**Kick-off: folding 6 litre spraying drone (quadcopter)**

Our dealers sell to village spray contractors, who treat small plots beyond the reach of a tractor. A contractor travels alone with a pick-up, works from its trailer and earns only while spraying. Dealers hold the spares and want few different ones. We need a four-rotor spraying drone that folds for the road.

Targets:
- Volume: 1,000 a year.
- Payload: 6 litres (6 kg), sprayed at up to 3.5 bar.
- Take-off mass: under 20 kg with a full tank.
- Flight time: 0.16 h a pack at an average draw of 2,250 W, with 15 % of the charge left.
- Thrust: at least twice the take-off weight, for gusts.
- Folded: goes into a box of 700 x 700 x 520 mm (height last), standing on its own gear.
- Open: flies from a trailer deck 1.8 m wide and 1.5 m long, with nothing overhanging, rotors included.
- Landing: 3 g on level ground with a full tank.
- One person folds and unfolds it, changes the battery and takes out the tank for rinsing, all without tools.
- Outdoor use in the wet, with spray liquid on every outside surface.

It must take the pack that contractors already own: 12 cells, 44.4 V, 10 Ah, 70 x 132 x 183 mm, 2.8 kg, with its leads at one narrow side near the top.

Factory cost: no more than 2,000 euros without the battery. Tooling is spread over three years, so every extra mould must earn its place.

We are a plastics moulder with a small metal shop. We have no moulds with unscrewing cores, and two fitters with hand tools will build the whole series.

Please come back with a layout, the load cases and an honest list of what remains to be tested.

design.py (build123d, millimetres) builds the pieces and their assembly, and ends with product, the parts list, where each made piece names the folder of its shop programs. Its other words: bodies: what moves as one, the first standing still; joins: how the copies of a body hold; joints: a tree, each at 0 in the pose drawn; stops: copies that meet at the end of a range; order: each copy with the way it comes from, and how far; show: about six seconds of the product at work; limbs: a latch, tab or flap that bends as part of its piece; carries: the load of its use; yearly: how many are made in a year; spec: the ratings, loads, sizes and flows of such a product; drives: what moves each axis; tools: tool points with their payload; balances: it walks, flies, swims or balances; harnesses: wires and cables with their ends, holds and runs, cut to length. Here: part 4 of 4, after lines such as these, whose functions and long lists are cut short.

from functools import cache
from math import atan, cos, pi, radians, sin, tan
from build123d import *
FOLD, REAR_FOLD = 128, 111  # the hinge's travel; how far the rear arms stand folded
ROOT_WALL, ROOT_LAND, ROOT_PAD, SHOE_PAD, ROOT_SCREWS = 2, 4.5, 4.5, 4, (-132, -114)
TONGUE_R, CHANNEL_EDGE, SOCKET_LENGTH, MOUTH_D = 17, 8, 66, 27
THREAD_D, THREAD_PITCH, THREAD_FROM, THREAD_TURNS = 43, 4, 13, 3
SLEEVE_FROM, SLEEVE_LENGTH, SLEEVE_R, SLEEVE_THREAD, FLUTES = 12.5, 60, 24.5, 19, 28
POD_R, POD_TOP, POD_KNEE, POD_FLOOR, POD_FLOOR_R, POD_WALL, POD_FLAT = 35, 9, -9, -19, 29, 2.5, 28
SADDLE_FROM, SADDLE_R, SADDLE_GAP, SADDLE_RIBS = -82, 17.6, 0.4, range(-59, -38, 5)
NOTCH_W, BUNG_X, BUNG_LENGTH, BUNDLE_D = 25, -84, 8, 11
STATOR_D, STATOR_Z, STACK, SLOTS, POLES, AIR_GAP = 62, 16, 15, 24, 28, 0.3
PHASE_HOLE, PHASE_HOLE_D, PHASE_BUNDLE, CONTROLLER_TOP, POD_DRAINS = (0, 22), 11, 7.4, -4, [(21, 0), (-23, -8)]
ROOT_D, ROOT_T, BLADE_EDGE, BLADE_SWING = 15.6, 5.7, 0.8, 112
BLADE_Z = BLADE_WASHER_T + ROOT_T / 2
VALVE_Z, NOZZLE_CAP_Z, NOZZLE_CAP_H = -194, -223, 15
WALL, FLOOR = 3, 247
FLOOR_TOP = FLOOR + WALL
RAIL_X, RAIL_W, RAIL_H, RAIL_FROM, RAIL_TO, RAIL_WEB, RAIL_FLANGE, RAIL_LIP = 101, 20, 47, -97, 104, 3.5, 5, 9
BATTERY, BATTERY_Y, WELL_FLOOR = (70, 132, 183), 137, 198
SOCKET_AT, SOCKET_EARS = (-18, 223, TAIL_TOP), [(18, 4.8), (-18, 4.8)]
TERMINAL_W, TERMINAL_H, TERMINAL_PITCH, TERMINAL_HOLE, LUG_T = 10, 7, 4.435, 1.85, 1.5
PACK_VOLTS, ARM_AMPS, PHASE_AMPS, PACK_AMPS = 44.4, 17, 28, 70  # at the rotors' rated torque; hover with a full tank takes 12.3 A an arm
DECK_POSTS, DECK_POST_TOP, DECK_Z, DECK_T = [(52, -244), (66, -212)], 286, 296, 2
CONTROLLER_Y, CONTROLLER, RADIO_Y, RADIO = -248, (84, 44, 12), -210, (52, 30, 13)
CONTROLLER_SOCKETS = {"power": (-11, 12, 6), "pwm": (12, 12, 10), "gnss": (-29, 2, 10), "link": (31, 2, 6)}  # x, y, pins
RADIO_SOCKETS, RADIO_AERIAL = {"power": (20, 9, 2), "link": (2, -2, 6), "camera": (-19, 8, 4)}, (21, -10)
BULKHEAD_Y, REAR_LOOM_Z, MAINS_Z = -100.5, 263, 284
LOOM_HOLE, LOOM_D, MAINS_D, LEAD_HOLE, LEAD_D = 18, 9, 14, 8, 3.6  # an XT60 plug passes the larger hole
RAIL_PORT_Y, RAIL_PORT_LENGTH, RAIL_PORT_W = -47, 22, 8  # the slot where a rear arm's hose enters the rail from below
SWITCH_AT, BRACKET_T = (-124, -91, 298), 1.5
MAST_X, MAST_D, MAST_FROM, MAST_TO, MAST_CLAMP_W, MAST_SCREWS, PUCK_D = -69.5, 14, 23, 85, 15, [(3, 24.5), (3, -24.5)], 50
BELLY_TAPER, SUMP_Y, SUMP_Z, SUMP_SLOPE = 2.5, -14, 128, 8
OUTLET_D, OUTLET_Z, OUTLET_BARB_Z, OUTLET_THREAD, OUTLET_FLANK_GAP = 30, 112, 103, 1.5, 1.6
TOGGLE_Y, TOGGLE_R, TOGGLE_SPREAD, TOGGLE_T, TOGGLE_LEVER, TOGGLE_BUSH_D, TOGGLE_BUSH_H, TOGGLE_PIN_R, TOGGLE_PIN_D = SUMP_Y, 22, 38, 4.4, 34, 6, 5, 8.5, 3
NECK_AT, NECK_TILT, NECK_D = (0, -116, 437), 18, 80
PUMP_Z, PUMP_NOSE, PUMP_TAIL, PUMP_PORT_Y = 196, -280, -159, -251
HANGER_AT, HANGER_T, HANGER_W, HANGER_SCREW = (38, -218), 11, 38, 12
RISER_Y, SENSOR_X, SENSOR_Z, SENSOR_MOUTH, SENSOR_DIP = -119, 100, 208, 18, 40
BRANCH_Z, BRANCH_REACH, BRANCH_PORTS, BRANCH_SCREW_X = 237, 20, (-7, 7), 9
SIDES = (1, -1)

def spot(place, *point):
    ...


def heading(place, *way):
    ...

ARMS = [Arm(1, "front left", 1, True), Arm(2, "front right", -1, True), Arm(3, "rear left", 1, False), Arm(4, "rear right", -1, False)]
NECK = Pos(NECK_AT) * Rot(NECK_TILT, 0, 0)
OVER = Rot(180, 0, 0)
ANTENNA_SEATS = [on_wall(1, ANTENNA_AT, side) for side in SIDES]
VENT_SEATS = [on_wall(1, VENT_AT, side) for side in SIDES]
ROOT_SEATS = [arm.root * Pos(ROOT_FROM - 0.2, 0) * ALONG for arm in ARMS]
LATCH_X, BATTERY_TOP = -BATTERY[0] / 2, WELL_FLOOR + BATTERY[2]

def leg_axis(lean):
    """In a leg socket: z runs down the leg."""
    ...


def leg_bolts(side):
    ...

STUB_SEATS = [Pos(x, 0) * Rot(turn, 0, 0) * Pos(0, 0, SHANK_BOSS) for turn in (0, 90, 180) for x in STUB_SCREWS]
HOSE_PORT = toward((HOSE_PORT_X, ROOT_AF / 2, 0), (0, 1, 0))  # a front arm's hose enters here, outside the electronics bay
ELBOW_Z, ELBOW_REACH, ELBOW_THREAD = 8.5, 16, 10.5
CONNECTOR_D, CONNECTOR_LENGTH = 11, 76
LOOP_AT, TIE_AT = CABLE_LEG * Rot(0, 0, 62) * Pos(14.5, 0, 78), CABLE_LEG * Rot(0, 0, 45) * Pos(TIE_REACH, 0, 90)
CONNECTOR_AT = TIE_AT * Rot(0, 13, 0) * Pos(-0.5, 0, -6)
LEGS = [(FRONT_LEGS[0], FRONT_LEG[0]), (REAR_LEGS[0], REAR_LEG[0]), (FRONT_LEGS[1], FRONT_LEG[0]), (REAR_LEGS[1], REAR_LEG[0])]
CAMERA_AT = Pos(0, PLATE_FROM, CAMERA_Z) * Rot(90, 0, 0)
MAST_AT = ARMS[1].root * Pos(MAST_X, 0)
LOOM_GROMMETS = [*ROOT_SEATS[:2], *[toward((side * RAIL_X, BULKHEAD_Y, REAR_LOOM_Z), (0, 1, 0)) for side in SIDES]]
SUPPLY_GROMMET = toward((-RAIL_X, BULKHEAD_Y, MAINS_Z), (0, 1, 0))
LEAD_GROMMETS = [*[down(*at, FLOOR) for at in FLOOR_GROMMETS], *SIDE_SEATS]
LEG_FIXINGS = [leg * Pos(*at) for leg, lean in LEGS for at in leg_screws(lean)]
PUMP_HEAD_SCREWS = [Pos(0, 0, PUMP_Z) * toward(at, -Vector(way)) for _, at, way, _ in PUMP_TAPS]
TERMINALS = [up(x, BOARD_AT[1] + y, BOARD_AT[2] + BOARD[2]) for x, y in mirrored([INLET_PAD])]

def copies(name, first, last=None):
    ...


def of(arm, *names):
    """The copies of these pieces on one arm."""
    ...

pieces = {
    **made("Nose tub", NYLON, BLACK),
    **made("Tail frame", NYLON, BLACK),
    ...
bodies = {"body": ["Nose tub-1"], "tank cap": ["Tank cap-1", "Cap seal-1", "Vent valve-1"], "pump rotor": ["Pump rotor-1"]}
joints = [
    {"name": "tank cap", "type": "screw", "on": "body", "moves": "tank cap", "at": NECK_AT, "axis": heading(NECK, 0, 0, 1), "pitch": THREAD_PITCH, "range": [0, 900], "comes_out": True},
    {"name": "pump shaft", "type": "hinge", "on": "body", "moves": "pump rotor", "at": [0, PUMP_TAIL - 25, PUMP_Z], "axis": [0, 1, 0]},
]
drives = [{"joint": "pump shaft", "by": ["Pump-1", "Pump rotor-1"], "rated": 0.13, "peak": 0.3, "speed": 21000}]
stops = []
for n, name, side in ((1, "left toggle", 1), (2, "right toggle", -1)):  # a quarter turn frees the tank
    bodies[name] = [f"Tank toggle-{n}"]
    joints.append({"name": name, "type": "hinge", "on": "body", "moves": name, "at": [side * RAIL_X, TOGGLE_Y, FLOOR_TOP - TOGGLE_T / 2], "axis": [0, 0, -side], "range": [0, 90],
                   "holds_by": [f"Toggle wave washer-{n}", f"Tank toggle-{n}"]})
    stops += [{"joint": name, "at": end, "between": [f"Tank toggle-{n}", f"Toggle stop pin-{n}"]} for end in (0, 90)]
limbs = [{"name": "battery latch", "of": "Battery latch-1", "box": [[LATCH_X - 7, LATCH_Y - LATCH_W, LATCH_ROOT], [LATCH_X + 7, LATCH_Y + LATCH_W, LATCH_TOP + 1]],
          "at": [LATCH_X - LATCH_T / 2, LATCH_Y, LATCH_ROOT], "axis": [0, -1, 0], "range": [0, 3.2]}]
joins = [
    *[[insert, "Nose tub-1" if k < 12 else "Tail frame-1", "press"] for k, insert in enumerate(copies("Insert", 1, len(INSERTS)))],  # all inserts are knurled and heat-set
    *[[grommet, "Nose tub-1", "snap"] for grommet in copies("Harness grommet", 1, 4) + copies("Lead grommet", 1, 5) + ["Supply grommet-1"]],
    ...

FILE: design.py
for arm in ARMS:
    front, rear = (other for other in ARMS if other.side == arm.side)
    fold, boom, rotor, sleeve = (f"{arm.name} {what}" for what in ("fold", "arm", "rotor", "sleeve"))
    opened = {f"{rear.name} fold": rear.fold} | ({fold: arm.fold} if arm.front else {})
    spread = {f"{arm.name} {which} blade": abs(folded) for which, folded in zip(("outer", "inner"), arm.blade_folds)}
    bodies[boom] = of(arm, "Hinge socket", "Arm tube", "Cable bung", "Pod base", "Pod clamp", "Clamp screw", "Pod locating screw", "Lamp hood", "Lamp lens", "Lamp board", "Speed controller", "Stator carrier", "Motor screw",
                      "Motor stator", "Bearing outer ring", "Phase grommet", "Pod elbow", "Nozzle stem", "Nozzle stay", "Stay screw", "Damper", "Drop rod", "Feed hose", "Feed ferrule",
                      "Nozzle body", "Nozzle screw", "Nozzle tip", "Nozzle cap")
    bodies[sleeve] = of(arm, "Lock sleeve")
    bodies[rotor] = of(arm, "Bell", "Motor rotor", "Rotor shaft", "Bearing inner ring", "Shaft spacer", "Retainer washer", "Retainer screw, thread lock", "Hub plate", "Hub screw, thread lock", "Blade pin", "Hub post",
                       "Bearing spacer", "Blade wave washer", "Hub top plate", "Hub strip", "Strip screw") + of(arm, "Blade washer")[0::2]
    joints += [
        # Rear arms open first; they fold their last 17 degrees only once the front ones are open. Two friction washers hold each fold.
        {"name": fold, "type": "hinge", "on": "body", "moves": boom, "at": spot(arm.pin, 0, 0, 0), "axis": [0, 0, -arm.hand], "range": [arm.fold - FOLD, arm.fold],
         "after": {f"{other.name} fold": other.fold for other in ((rear,) if arm.front else (rear, front))}, "holds_by": of(arm, "Friction washer", "Hinge socket")[1:]},
        # It slides along the tube, then screws three turns onto the stub and on into its take-up; the slide ends where the cones touch
        {"name": sleeve, "type": "turn-slide", "on": boom, "moves": sleeve, "at": spot(arm.boom, SOCKET_LENGTH + arm.sleeve_out, 0, 0), "axis": heading(arm.boom, -1, 0, 0),
         "range": [SLEEVE_FROM + SLEEVE_LENGTH + arm.sleeve_out - arm.length - SADDLE_FROM, arm.sleeve_out], "after": opened},
        {"name": rotor, "type": "hinge", "on": boom, "moves": rotor, "at": spot(arm.pod, 0, 0, STATOR_Z + STACK / 2), "axis": [0, 0, -arm.hand], "after": opened},
    ]
    for blade, copy, washer, spring, stop, pin, folded in zip(spread, of(arm, "Blade"), of(arm, "Blade washer")[1::2], of(arm, "Blade wave washer"), of(arm, "Hub post"), arm.pins, arm.blade_folds):
        swing = [spread[blade] - BLADE_SWING, spread[blade] + BLADE_SWING]
        bodies[blade] = [copy, washer]
        joints.append({"name": blade, "type": "hinge", "on": rotor, "moves": blade, "at": spot(pin, 0, 0, BLADE_Z), "axis": [0, 0, -folded / abs(folded)], "range": swing,
                       "after": opened | {other: angle for other, angle in spread.items() if other != blade}, "holds_by": [spring, washer]})
        stops += [{"joint": blade, "at": end, "between": [copy, stop]} for end in swing]
    drives.append({"joint": rotor, "by": of(arm, "Motor stator", "Motor rotor"), "rated": 1.5, "peak": 3.6, "speed": 37200})
    stops += [{"joint": fold, "at": end, "between": of(arm, "Hinge socket", "Hinge stub")} for end in (arm.fold - FOLD, arm.fold)]
    joins += [[copy, of(arm, host)[0], how] for name, host, how in (
        ("Stub insert", "Hinge stub", "press"), ("Port plug", "Hinge stub", "press"), ("Arm tube", "Hinge socket", "glue"), ("Cable bung", "Arm tube", "press"),
        ("Pod base", "Arm tube", "clamp"), ("Pod clamp", "Arm tube", "clamp"),
        ("Lamp hood", "Pod base", "glue"), ("Lamp lens", "Lamp hood", "glue"), ("Lamp board", "Lamp hood", "glue"),  # silicone sealant; the lamp is changed as a unit
        ("Speed controller", "Pod base", "glue"),  # heat-conducting silicone
        ("Motor stator", "Stator carrier", "glue"), ("Bearing outer ring", "Stator carrier", "glue"), ("Motor rotor", "Bell", "glue"),  # retaining compound
        ("Bearing inner ring", "Rotor shaft", "press"),  # a push fit, clamped by the retainer
        ("Rotor shaft", "Bell", "press"), ("Blade pin", "Hub plate", "press"), ("Damper", "Nozzle stem", "press"), ("Drop rod", "Damper", "press"), ("Feed hose", "Nozzle stem", "press"),
        ("Feed hose", "Nozzle body", "press"),  # a push-in collet and O-ring
        ("Feed ferrule", "Feed hose", "crimp"), ("Nozzle body", "Drop rod", "clamp")) for copy in of(arm, name)]


# ---- Order of assembly
ABOVE, BELOW, AHEAD, BEHIND = [0, 0, 1], [0, 0, -1], [0, -1, 0], [0, 1, 0]


def put(names, way=ABOVE, travel=30):
    return {"put": names, "from": way, "travel": travel}


def one_by_one(names, places, way=1, travel=20):
    return [put([name], heading(place, 0, 0, way), travel) for name, place in zip(names, places)]


def aside(name, first, steps, way=ABOVE, travel=80, **more):
    return [{"group": name, "steps": [{"put": first}, *steps]}, put([f"@{name}"], way, travel) | more]


def leg_steps(n, side, loop):
    sockets = [leg * leg_axis(lean) for leg, lean in LEGS[2 * n - 2:2 * n]]
    return [*aside(f"landing gear {n}", [loop], [
        {"put": copies("Skid sleeve", 2 * n - 1, 2 * n), "along": loop},
        *one_by_one([f"Front leg socket-{n}", f"Rear leg socket-{n}"], sockets, -1, 50),
        *one_by_one(copies("Leg bolt", 2 * n - 1, 2 * n), leg_bolts(side), 1, 40),
        *one_by_one(copies("Leg bolt nut", 2 * n - 1, 2 * n), leg_bolts(side), -1)], BELOW),
        *[put(copies(name, first + 8 * n - 7, first + 8 * n), way, travel)
          for name, first, way, travel in (("Leg washer", 0, ABOVE, 90), ("Leg screw", 0, ABOVE, 90), ("Leg washer", len(LEG_FIXINGS), BELOW, 10), ("Leg screw nut", 0, BELOW, 10))]]


def root_steps(arm):
    out = heading(arm.root, 1, 0, 0)
    return [*aside(f"{arm.name} root", of(arm, "Hinge stub"), [
        put(of(arm, "Stub insert"), heading(arm.stub, 0, -1, 0)), put(of(arm, "Root tube"), heading(arm.root, -1, 0, 0), 60),
        *one_by_one(of(arm, "Stub screw"), [arm.stub * seat for seat in STUB_SEATS]), *one_by_one(of(arm, "Port plug"), [Pos(), OVER]),
        put(copies("Hose grommet" if arm.front else "Root plug", 2 - arm.number % 2), heading(arm.stub, 0, 1, 0)),
        put(of(arm, "Shoe"), BELOW), put(of(arm, "Shoe screw"), BELOW, 40)], out), put(of(arm, "Root plate"), ABOVE, 50), put(of(arm, "Root screw"), ABOVE, 50)]


def arm_steps(arm):
    out, back, below = heading(arm.boom, 1, 0, 0), heading(arm.boom, -1, 0, 0), heading(arm.drop, 0, 0, -1)
    lower, upper = map(list, zip(of(arm, "Bearing outer ring"), of(arm, "Bearing inner ring")))
    motor = aside(f"{arm.name} motor", of(arm, "Stator carrier"), [
        put(upper, BELOW), put(of(arm, "Phase grommet"), BELOW), put(of(arm, "Motor stator")),
        *aside(f"{arm.name} bell", of(arm, "Bell"), [put(of(arm, "Rotor shaft")), put(of(arm, "Motor rotor"), BELOW), put(of(arm, "Shaft spacer"), BELOW)], ABOVE, 40),
        put(of(arm, "Bearing spacer"), BELOW), put(lower, BELOW),  # its outer ring is bonded under a weight of 20 N, which preloads the pair
        put(of(arm, "Retainer washer"), BELOW), put(of(arm, "Retainer screw, thread lock"), BELOW)])
    pod = aside(f"{arm.name} pod", of(arm, "Pod base"), [
        put(of(arm, "Nozzle stay"), BELOW), put(of(arm, "Stay screw"), ABOVE, 40), put(of(arm, "Pod elbow"), ABOVE, 40), put(of(arm, "Nozzle stem"), BELOW, 50),
        put(of(arm, "Speed controller"), ABOVE, 40), *motor, put(of(arm, "Motor screw"), BELOW, 40),
        *aside(f"{arm.name} lamp", of(arm, "Lamp hood"), [put(of(arm, "Lamp lens"), out), put(of(arm, "Lamp board"), back)], out, 20)], out)
    return [*aside(f"{arm.name} arm", of(arm, "Arm tube"), [
        put(of(arm, "Hinge socket"), back, 70), put(of(arm, "Lock sleeve"), out, 220), put(of(arm, "Cable bung"), out, 60), *pod,
        put(of(arm, "Pod locating screw"), BELOW), put(of(arm, "Pod clamp")), put(of(arm, "Clamp screw")),
        put(of(arm, "Feed hose"), BELOW), *[{"put": of(arm, name), "along": of(arm, "Feed hose")[0]} for name in ("Feed ferrule", "Damper")], put(of(arm, "Drop rod"), below, 150),
        put(of(arm, "Nozzle body", "Nozzle tip", "Nozzle cap"), below), put(of(arm, "Nozzle screw"), heading(arm.nozzle, 0, 1, 0)),
        *one_by_one(of(arm, "Friction washer"), [Pos(), OVER])], heading(arm.stub, 0.8, 0.6, 0), 200),
        put(of(arm, "Pivot washer")), put(of(arm, "Pivot bolt"), ABOVE, 60), put(of(arm, "Pivot nut"), BELOW)]


def propeller_steps(arm):
    washers, (outer, inner) = of(arm, "Blade washer"), of(arm, "Blade")
    return [*aside(f"{arm.name} hub", of(arm, "Hub plate"), [put(of(arm, "Blade pin"))]), put(of(arm, "Hub screw, thread lock")), put(washers[0::2]), put([inner]), put([outer]), put(washers[1::2]),
            *[put(of(arm, name)) for name in ("Blade wave washer", "Hub post", "Hub top plate", "Hub strip", "Strip screw")]]


order = [
    {"put": ["Nose tub-1"]}, put(copies("Insert", 1, 12), ABOVE, 90),
    *one_by_one(copies("Harness grommet", 1, 2), LOOM_GROMMETS[:2], 1, 60), put(copies("Harness grommet", 3, 4) + ["Supply grommet-1"], BEHIND, 50),
    *one_by_one(copies("Lead grommet", 1, 5) + copies("Bay vent", 1, 2), LEAD_GROMMETS + VENT_SEATS), put(copies("Bay drain", 1, 3), BELOW),
    put(copies("Side rail", 1, 2), BEHIND, 50), put(copies("Toggle stop pin", 1, 2), BELOW),
    *aside("tail", ["Tail frame-1"], [put(copies("Insert", 13, 18)), *one_by_one(copies("Tail grommet", 1, 2), ROOT_SEATS[2:], 1, 60), put(copies("Battery pad", 1, 4), ABOVE, 60),
                                      put(["Battery latch-1"]), put(copies("Latch screw", 1, 2), ABOVE, 100), put(["Battery socket-1"]), put(copies("Socket screw", 1, 2))], BEHIND, 60),
    put(copies("Rail screw", 1, 8), BELOW), put(copies("Tank pad", 1, 2)),
    *[step for arm in ARMS for step in root_steps(arm)],
    *leg_steps(1, 1, "Left landing loop-1"), *leg_steps(2, -1, "Right landing loop-1"),
    put(["Switch bracket-1"], [-1, 0, 0]), put(copies("Bracket screw", 1, 2), [-1, 0, 0]), put(["Arming switch-1"], BELOW), put(["Switch boot-1"]),
    put(["Mast foot-1"]), put(["Mast clamp-1"], BELOW), put(copies("Mast screw", 1, 2)), put(["Mast-1"]), put(["Puck tray-1"]), put(["GNSS puck-1"]),
    *aside("pump", ["Pump plate-1"], [
        put(["Pump-1", "Pump rotor-1"]), *one_by_one(copies("Pump head screw", 1, 6), PUMP_HEAD_SCREWS, 1, 7), put(["Pressure screw-1"], AHEAD), put(copies("Pump screw", 1, 4), BELOW), put(copies("Pump nut", 1, 4)),
        put(copies("Pump hanger", 1, 2), ABOVE, 80), put(copies("Hanger screw", 5, 8), BELOW), put(["Camera-1", *copies("Camera lamp", 1, 2)], AHEAD), put(copies("Camera screw", 1, 2), BEHIND)], BELOW),
    put(copies("Hanger screw", 1, 4), ABOVE, 100),
    *aside("manifold", ["Flow sensor-1", "Sensor collet-1"], [put(["Branch seal-1"]), put(["Hose branch-1"])], BELOW), put(copies("Branch screw", 1, 2), ABOVE, 80),
    put(["Camera connector-1"], heading(CONNECTOR_AT, 1, 0, 0), 15), {"put": ["Cable tie-1"], "in_place": "tied"}, {"put": ["Delivery hose-1"], "in_place": "threaded"},
    *one_by_one(copies("Antenna socket", 1, 2), ANTENNA_SEATS, -1), *one_by_one(copies("Antenna nut", 1, 2), ANTENNA_SEATS), *one_by_one(copies("Antenna", 1, 2), ANTENNA_SEATS),
    *aside("board", ["Power board-1"], [put(copies("Supply terminal", 1, 2))], ABOVE, 90), put(copies("Board screw", 1, 4), ABOVE, 90), put(copies("Terminal screw", 1, 2), ABOVE, 90),
    *[step for arm in ARMS for step in arm_steps(arm)],
    put(copies("Deck damper", 1, 4), ABOVE, 60), put(["Deck-1"], ABOVE, 60), put(copies("Deck screw, thread lock", 1, 4), ABOVE, 60), put(["Flight controller-1", "Radio-1"], ABOVE, 60),
    *[step for arm in ARMS for step in propeller_steps(arm)],
    aside("nose cover", ["Nose cover-1"], [put(["Cover gasket-1"], BELOW)])[0], {"put": ["@nose cover"], "path": [[0, 0, 26], [8, 0, 0], [0, 0, 100]]},
    put(["Left shoulder cover-1", "Right shoulder cover-1"], ABOVE, 60),
    put(copies("Cover screw", 1, 6) + copies("Tab screw", 1, 2) + copies("Shoulder screw", 1, 2), ABOVE, 60),
    *aside("tank", ["Tank-1"], [put(["Tank stand-1"], BELOW), put(["Stand washer-1"], BELOW),
                                *aside("outlet", ["Tank outlet-1"], [put(["Outlet seal-1"], ABOVE, 40)], BELOW, 50, lead=THREAD_PITCH, at=[0, SUMP_Y, OUTLET_Z])], ABOVE, 300),
    *[put([f"Tank toggle-{n}"], BELOW) | {"turn": {"at": [side * RAIL_X, TOGGLE_Y, FLOOR_TOP], "axis": [0, 0, -side], "angle": 90}} for n, side in enumerate(SIDES, 1)],
    *[put(copies(name, 1, 2), BELOW) for name in ("Toggle bush", "Toggle wave washer", "Toggle washer", "Toggle screw, thread lock")],
    put(["Hose coupling-1"], AHEAD, 20), {"put": ["Suction hose-1"], "in_place": "threaded"},
    *aside("cap", ["Tank cap-1"], [put(["Cap seal-1", "Vent valve-1"], heading(NECK, 0, 0, -1))], heading(NECK, 0, 0, 1), 40, lead=THREAD_PITCH, at=NECK_AT),
    put(["Battery-1", "Battery strap-1"], ABOVE, 200), put(["Battery plug-1"]),
]

# ---- Wiring
# 44.4 V, 51 A in hover and 70 A at the rotors' rated torque: battery (its own protection is the main fuse), anti-spark plug (the isolator), Supply harness, shunts, power board.
#   The flight controller reads the shunts, and keeps the pack's current under the plug's peak of 180 A.
#   Each motor, 17 A rated and 60 A for seconds: XT60, its arm's harness, speed controller (80 A; it cuts out on overload or a stalled rotor), three phase leads. No encoder, no brake.
#   Pump, 1.4 A: 3 A fuse, Spray harness, the controller inside the pump.
# 12 V, 1 A: fuse and converter on the power board; feeds the radio and, through it, the camera and its lamps.
# 5 V, 1 A: a fuse and a converter of its own, from the 44.4 V; feeds the flight controller, the GNSS puck and, through a resettable fuse, the flow sensor.
# 5 V, 0.1 A: each speed controller feeds its pod's lamp board.
# The flight controller's four throttle lines, the pump's speed, the flow pulses and the arming switch,
# on which it stops the motors, pass through the power board.
def end(copy, by, at, out, row=None, frame=Pos(), **more):
    return {"on": copy, "by": by, "at": spot(frame, *at), "out": heading(frame, *out), **({"row": heading(frame, *row)} if row else {}), **more}


def on_board(ref, **more):
    return {"board": "Power board-1", "ref": ref, "out": ABOVE, **more}


def on_controller(socket, **more):
    x, y, pins = CONTROLLER_SOCKETS[socket]
    return end("Flight controller-1", f"JST GH {pins}", (x, CONTROLLER_Y + y, DECK_Z + DECK_T + CONTROLLER[2]), ABOVE, (1, 0, 0), **more)


def on_radio(socket, **more):
    x, y, pins = RADIO_SOCKETS[socket]
    return end("Radio-1", f"JST GH {pins}", (x, RADIO_Y + y, RADIO_TOP), ABOVE, (1, 0, 0), **more)


def grommet(copy, seat, wall=WALL):
    return {"by": copy, "at": spot(seat, 0, 0, -wall / 2), "along": heading(seat, 0, 0, 1)}


def taped(copy, *at, along=BEHIND):
    return {"by": "tape", "on": copy, "at": at, "along": along}


def led(frame, *points):
    """Where the fitter leads a run."""
    return [spot(frame, *point) for point in points]


def sided(side, *points):
    return [[side * x, y, z] for x, y, z in points]


def pin_to_pin(a, b, *wires):
    return [[net, f"{a}.{pin}", f"{b}.{pin}", size, amps] for pin, net, size, amps in wires]


def cable(kind, d, a, b, *cores):
    return {"kind": kind, "d": d, "from": a, "to": b, "cores": [[net, str(pin), str(pin), colour, amps] for pin, (net, colour, amps) in enumerate(cores, 1)]}


RADIO_TOP, THREADED = DECK_Z + DECK_T + RADIO[2], {"fitted_in_place": True}


def arm_harnesses(arm):
    n, side, (controller, lamp) = arm.number, arm.side, of(arm, "Speed controller", "Lamp board")
    holds = {"root": grommet(f"Harness grommet-{n}" if arm.front else f"Tail grommet-{n - 2}", ROOT_SEATS[n - 1]),
             "bung": {"by": f"Cable bung-{n}", "at": spot(arm.pod, BUNG_X + BUNG_LENGTH / 2, 0, 0), "along": heading(arm.pod, 1, 0, 0)}}
    fold = [*led(arm.stub, (-8, 2, 0), (17, 13, 0)), *led(arm.socket, (8, 2, 0), (100, -4, 0))]
    runs = [["bung", 62, "controller"], ["bung", 66, "elbow"]]
    if arm.front:  # the hose joins the leads in the root tube
        holds |= {"port": grommet(f"Hose grommet-{n}", arm.stub * HOSE_PORT, ROOT_WALL) | {"along": heading(arm.stub, -0.5, 1, 0)},
                  "fork": {"at": spot(arm.stub, -52, -5, 0), "along": heading(arm.stub, 1, 0, 0)}}
        runs += [["branch", 172, *sided(side, (70, -126, 233), (120, -118, 236), (132, -120, 258)), "port"], ["port", 44, "fork"], ["root", 95, "fork"], {"via": ["fork", arm.length + 14, *fold, "bung"], "cover": "braid"},
                 ["power", 100, *sided(side, (45, -165, 306), (48, -146, 296), (57, -139, 278)), "root"], ["throttle", 90, *sided(side, (37, -168, 286), (50, -140, 280)), "root"]]
    else:  # and here in the rail
        holds |= {"bay": grommet(f"Harness grommet-{n}", LOOM_GROMMETS[n - 1]), "fork": {"at": [side * RAIL_X, 0, REAR_LOOM_Z], "along": BEHIND}}
        runs += [["branch", 185, *sided(side, (55, -111, 237), (88, -96, 236), (RAIL_X, RAIL_PORT_Y - 14, FLOOR - 4), (RAIL_X, RAIL_PORT_Y, FLOOR_TOP + RAIL_FLANGE / 2)), "fork"], ["bay", 104, "fork"],
                 ["power", 120, *sided(side, (50, -147, 306), (72, -131, 297), (96, -122, 274)), "bay"], ["throttle", 120, *sided(side, (40, -143, 288), (68, -124, 290), (92, -116, 272)), "bay"],
                 {"via": ["fork", 198, *sided(side, (100, 66, 266), (78, 93, 270), (53, 116, 277), (64, 136, 284)), "root"], "cover": "braid"},
                 {"via": ["root", arm.length + 105, *led(arm.stub, (-80, -5, 0)), *fold, "bung"], "cover": "braid"}]
    return [
        # The hose goes into the elbow before the motor closes the pod, and is threaded with the leads as pod and arm are fitted
        {"name": f"{arm.name} arm".capitalize(), "after": f"Pivot nut-{n}", "holds": holds, "runs": runs,
         "ends": {"power": on_board(f"J{1 + n}"), "throttle": on_board(f"J{5 + n}", keyed=f"marker sleeve {n}"),
                  "branch": end("Hose branch-1", "fitting", (side * BRANCH_REACH, RISER_Y + BRANCH_PORTS[not arm.front], BRANCH_Z), (side, 0, 0)),
                  "controller": end(controller, "lead", (-20, 0, 2), (-1, 0, 0), (0, 1, 0), arm.pod, pitch=4.8),
                  "elbow": end(f"Pod elbow-{n}", "fitting", (-ELBOW_REACH, 0, POD_FLOOR + POD_WALL + ELBOW_Z), (-1, 0, 0), frame=arm.pod)},
         "wires": [["BUS", "power.2", "controller.2", "AWG12 silicone red", ARM_AMPS], ["GND", "power.1", "controller.3", "AWG12 silicone black", ARM_AMPS],
                   [f"MOTOR{n}", "throttle.1", "controller.1", "AWG26 silicone white", 0.01], ["GND", "throttle.2", "controller.4", "AWG26 silicone black", 0.01]],
         "cables": [{"kind": "PU hose 6x4 black", "d": 6, "from": "branch", "to": "elbow"}]},  # rated at 6 bar or more
        # Long enough to be soldered with the motor held over the open pod; they then lie in a half turn on the controller.
        {"name": f"{arm.name} phases".capitalize(), "after": controller, "runs": [["stator", 74, *led(arm.pod, (9, 17, 0), (21, 5, 2), (20, -7, 1), (9, -15, 0)), "pads"]],
         "ends": {"stator": end(f"Motor stator-{n}", "lead", (*PHASE_HOLE, STATOR_Z - 2), BELOW, frame=arm.pod,
                                pins={str(k): spot(arm.pod * Pos(*PHASE_HOLE) * Rot(0, 0, 120 * k), 2.05, 0, STATOR_Z - 2) for k in (1, 2, 3)}),
                  "pads": end(controller, "solder", (-3, -17, CONTROLLER_TOP + 1.8), (1, 0, 0), (0, 1, 0), arm.pod, pitch=4.5)},
         "wires": pin_to_pin("stator", "pads", *[(pin, phase, f"AWG10 PTFE {colour}", PHASE_AMPS) for pin, phase, colour in ((1, "U", "yellow"), (2, "V", "blue"), (3, "W", "orange"))])},
        {"name": f"{arm.name} lamp".capitalize(), "after": f"@{arm.name} motor", "runs": [["controller", 46, *led(arm.pod, (25, 0, -3), (31, 5, 0), (32, 11, -3), (31.5, 6, -7)), "lamp"]],
         "ends": {"controller": end(controller, "lead", (18, 0, CONTROLLER_TOP - 1.5), (1, 0, 0), (0, -1, 0), arm.pod, pitch=1.4), "lamp": {"board": lamp, "ref": "J1", "out": heading(arm.pod, -1, 0, 0)}},
         "wires": pin_to_pin("controller", "lamp", (1, "+5V", "AWG26 silicone red", 0.1), (2, "GND", "AWG26 silicone black", 0.1))}]


def antenna_harness(n, side, seat):
    aerial = (side * RADIO_AERIAL[0], RADIO_Y + RADIO_AERIAL[1], RADIO_TOP)
    return {"name": f"Antenna lead {n}", "after": "Radio-1", "runs": [["socket", 80, "radio"]], "cables": [{"kind": "coax 1.13", "d": 1.13, "from": "socket", "to": "radio"}],
            "ends": {"socket": end(f"Antenna socket-{n}", "lead", (0, 0, -10), BELOW, frame=seat), "radio": end("Radio-1", "U.FL", aerial, ABOVE, exit=[side, 0, 0])}}


MAINS = [(1, "BAT", "AWG6 silicone red", PACK_AMPS), (2, "GND", "AWG6 silicone black", PACK_AMPS)]
VIDEO = [("+12V", "red", 0.25), ("D-", "white", 0.01), ("D+", "green", 0.01), ("GND", "black", 0.25)]
harnesses = [
    *[harness for arm in ARMS for harness in arm_harnesses(arm)],
    *map(antenna_harness, (1, 2), SIDES, ANTENNA_SEATS),
    # A loop, so that the plug comes out while the pack is latched
    {"name": "Battery lead", "runs": [["pack", 150, [24, 245, 350], [4, 276, 344], [-18, 256, 337], "plug"]], "wires": pin_to_pin("pack", "plug", *MAINS),
     "ends": {"pack": end("Battery-1", "lead", (20, BATTERY_Y + BATTERY[1] / 2, BATTERY_TOP - 20), BEHIND, (-1, 0, 0), pitch=9),
              "plug": end("Battery plug-1", "solder", (0, 7, 24), BEHIND, (1, 0, 0), Pos(SOCKET_AT), pitch=9)}},
    # Soldered to the socket on the bench, before that is screwed in
    {"name": "Supply", "after": "Board screw-1", "wires": [[net, f"socket.{pin}", f"{net}.1", size, amps] for pin, net, size, amps in MAINS],
     "ends": {"socket": end("Battery socket-1", "solder", (0, 0, -12), BELOW, (1, 0, 0), Pos(SOCKET_AT), pitch=9),
              **{net: end(f"Supply terminal-{pin}", "ring M5", (0, 0, TERMINAL_H), BEHIND, ABOVE, TERMINALS[pin - 1]) for pin, net, *_ in MAINS}},
     "holds": {"well": taped("Tail frame-1", -47, 130, 294), "aft": taped("Side rail-2", -RAIL_X, 45, MAINS_Z - 6), "fore": taped("Side rail-2", -RAIL_X, -30, MAINS_Z - 1),
               "bay": grommet("Supply grommet-1", SUPPLY_GROMMET)},
     "runs": [["socket", 170, *sided(-1, (30, 222, 274), (54, 221, 280), (61, 205, 296), (61, 165, 300)), "well"], ["well", 115, *sided(-1, (66, 102, 291), (96, 80, 281)), "aft"], ["aft", 78, "fore"], ["fore", 75, "bay"],
              ["bay", 135, *sided(-1, (88, -124, 296), (58, -116, 292), (26, -110, 276)), "BAT"], ["bay", 165, *sided(-1, (88, -126, 304), (50, -118, 300), (-2, -110, 282)), "GND"]]},
    {"name": "Spray", "after": "Board screw-1", "holds": {"floor": grommet("Lead grommet-1", LEAD_GROMMETS[0])},
     "ends": {"pump": end("Pump-1", "lead", (-22.5, -184, PUMP_Z), (-1, 0, 0)), "drive": on_board("J10", **THREADED)},
     "runs": [["pump", 78, "floor"], ["floor", 115, [-54, -188, 288], "drive"]],
     "cables": [cable("3x0.25 cable", LEAD_D, "drive", "pump", ("PUMP", "red", 1.4), ("GND", "black", 1.4), ("PUMP_SPEED", "white", 0.01))]},
    {"name": "Flow", "after": "Board screw-1", "holds": {"floor": grommet("Lead grommet-3", LEAD_GROMMETS[2]), "tub": taped("Nose tub-1", -4, -158, FLOOR - 2, along=[1, 0, 0])},
     "ends": {"sensor": end("Flow sensor-1", "lead", (30, RISER_Y - 15, SENSOR_Z + 10), AHEAD), "pulses": on_board("J11", **THREADED)},
     "runs": [["sensor", 62, "tub"], ["tub", 88, [-46, -168, 229], "floor"], ["floor", 110, [-56, -178, 290], [-40, -186, 300], "pulses"]],
     "cables": [cable("3x0.14 cable", LEAD_D, "pulses", "sensor", ("SENSOR", "red", 0.02), ("FLOW", "yellow", 0.01), ("GND", "black", 0.02))]},
    {"name": "Arming", "after": "Board screw-1", "holds": {"wall": grommet("Lead grommet-5", LEAD_GROMMETS[4])},
     "ends": {"switch": end("Arming switch-1", "lead", (0, 0, -BRACKET_T - 10), BELOW, frame=Pos(SWITCH_AT)), "board": on_board("J12", **THREADED)},
     "runs": [["switch", 88, [-130, -88, 258], [-146, -100, 258], "wall"], ["wall", 135, [-100, -128, 292], [-60, -138, 306], [-36, -142, 290], "board"]],
     "cables": [cable("2x0.14 cable", LEAD_D, "switch", "board", ("ARM", "white", 0.01), ("GND", "black", 0.01))]},

    {"name": "Controller power", "after": "Radio-1", "ends": {"board": on_board("J14"), "controller": on_controller("power", keyed="red wires")}, "runs": [["board", 115, [-11, -192, 318], [-11, -222, 330], "controller"]],
     "wires": pin_to_pin("board", "controller", *[(pin, net, f"AWG26 silicone {colour}", amps) for pins, net, colour, amps in (
         ((1, 2), "+5V", "red", 0.3), ((3,), "CURRENT", "white", 0.01), ((4,), "VOLTAGE", "yellow", 0.01), ((5, 6), "GND", "black", 0.3)) for pin in pins])},
    {"name": "Controller signals", "after": "Radio-1", "ends": {"board": on_board("J15"), "controller": on_controller("pwm", keyed="white wires")}, "runs": [["board", 125, [12, -192, 320], [12, -222, 334], "controller"]],
     "wires": pin_to_pin("board", "controller", *[(pin, net, "AWG28 silicone white", 0.01) for pin, net in enumerate("PWM1 PWM2 PWM3 PWM4 PWM5 FLOW ARM".split(), 2)], (10, "GND", "AWG28 silicone black", 0.02))},
    {"name": "Radio power", "after": "Radio-1", "ends": {"board": on_board("J13"), "radio": on_radio("power")}, "runs": [["board", 85, [36, -190, 322], "radio"]],
     "wires": pin_to_pin("board", "radio", (1, "+12V", "AWG26 silicone red", 0.42), (2, "GND", "AWG26 silicone black", 0.42))},
    {"name": "Radio link", "after": "Radio-1", "ends": {"radio": on_radio("link"), "controller": on_controller("link", keyed="green wires")}, "runs": [["radio", 60, [18, -230, 324], "controller"]],
     "wires": pin_to_pin("controller", "radio", (2, "TX>RX", "AWG28 silicone green", 0.01), (3, "RX>TX", "AWG28 silicone green", 0.01), (6, "GND", "AWG28 silicone black", 0.01))},
    {"name": "GNSS", "after": "Radio-1", "holds": {"wall": grommet("Lead grommet-4", LEAD_GROMMETS[3]), "deck": taped("Deck-1", -52, -201, DECK_Z + DECK_T + 2)},
     "ends": {"puck": end("GNSS puck-1", "lead", (0, PUCK_D / 2, MAST_TO + 7.5), BEHIND, frame=Pos(MAST_AT.position)), "controller": on_controller("gnss", keyed="round cable", **THREADED)},
     "runs": [["puck", 110, [-143, -136, 350], [-146, -122, 312], "wall"], ["wall", 118, [-100, -138, 300], [-62, -172, 308], "deck"], ["deck", 82, [-50, -218, 322], [-38, -236, 340], "controller"]],
     "cables": [{"kind": "10x0.05 cable", "d": LEAD_D, "from": "puck", "to": "controller", "amps": 0.15}]},
    {"name": "Camera", "after": "Cable tie-1",
     "ends": {"camera": end("Camera-1", "lead", (-47.5, 0, 0), BELOW, frame=CAMERA_AT), "plug": end("Camera connector-1", "mould", (0, 0, CONNECTOR_LENGTH), ABOVE, frame=CONNECTOR_AT)},
     "holds": {"up": {"tie": "Right landing loop-1", "at": spot(LOOP_AT, -11, 11, 30), "along": heading(LOOP_AT, 0, 0, 1)},
               "down": {"tie": "Right landing loop-1", "at": spot(LOOP_AT, -25, -5, 20), "along": heading(LOOP_AT, 0, 0, 1)},
               "hanger": taped("Pump hanger-2", -HANGER_AT[0] - HANGER_T / 2 - 2, HANGER_AT[1], 180, along=ABOVE)},
     "runs": [["plug", 112, *led(LOOP_AT, (10, 2, 98), (-5, 20, 86), (-11, 19, 55)), "up"], ["up", 140, *led(LOOP_AT, (-16, 16, -12), (-34, 16, -30), (-42, 4, -12)), "down"],
              ["down", 165, *led(LOOP_AT, (-18, -19, 42), (2, -24, 34)), [-80, -194, 172], [-58, -208, 204], "hanger"], ["hanger", 62, "camera"]],
     "cables": [cable("4x0.08 cable", LEAD_D, "camera", "plug", *VIDEO)]},
    {"name": "Video", "after": "Radio-1", "holds": {"floor": grommet("Lead grommet-2", LEAD_GROMMETS[1])},
     "ends": {"socket": end("Camera connector-1", "mould", (0, 0, 0), BELOW, frame=CONNECTOR_AT), "radio": on_radio("camera", **THREADED)},
     "runs": [["socket", 82, "floor"], ["floor", 148, [-84, -197, 305], [-45, -200, 336], "radio"]], "cables": [cable("4x0.08 cable", LEAD_D, "socket", "radio", *VIDEO)]},
]

show = [
    {"move": {f"{arm.name} fold": arm.fold for arm in ARMS[2:]}, "seconds": 1},
    {"move": {f"{arm.name} fold": arm.fold for arm in ARMS[:2]}, "seconds": 1},
    {"move": {f"{arm.name} sleeve.slide": arm.sleeve_out - THREAD_TURNS * THREAD_PITCH for arm in ARMS} | {f"{arm.name} outer blade": abs(arm.blade_folds[0]) for arm in ARMS}, "seconds": 0.7},
    {"move": {f"{arm.name} {joint}": to for arm in ARMS for joint, to in (("sleeve.slide", arm.sleeve_out), ("sleeve.turn", 360 * THREAD_TURNS), ("inner blade", abs(arm.blade_folds[1])))}, "seconds": 0.9},
    {"move": {drive["joint"]: 1800 for drive in drives}, "light": True, "seconds": 2.6, "steady": True},
]

product = {
    "name": "Folding 6 litre agricultural spraying drone (quadcopter)",
    "yearly": 1000,
    "pieces": pieces, "bodies": bodies, "joins": joins, "joints": joints, "stops": stops, "limbs": limbs, "drives": drives, "harnesses": harnesses, "order": order, "show": show,
    "tools": [{"on": "Tank-1", "at": [0, SUMP_Y, SUMP_Z], "payload_kg": 6}],
    "carries": [{"on": ["Tank-1"], "newtons": 60}],
    "balances": True,
    "spec": {"grams": 11000,
             "volts": PACK_VOLTS, "watts": 2250, "run_hours": 0.16, "use": "outdoor, wet", "rpm": 3650,
             "flows": [{"of": "water", "bar": 3.5, "in": [0, SUMP_Y - 20, OUTLET_BARB_Z], "out": [BRANCH_REACH - 2, RISER_Y + BRANCH_PORTS[0], BRANCH_Z], "bore": 3.5},
                       {"of": "water", "bar": 3.5, "in": spot(ARMS[2].pod, 2 - ELBOW_REACH, 0, POD_FLOOR + POD_WALL + ELBOW_Z), "out": spot(ARMS[2].nozzle, 0, 0, NOZZLE_CAP_Z - 13), "bore": 3.5}]},
}
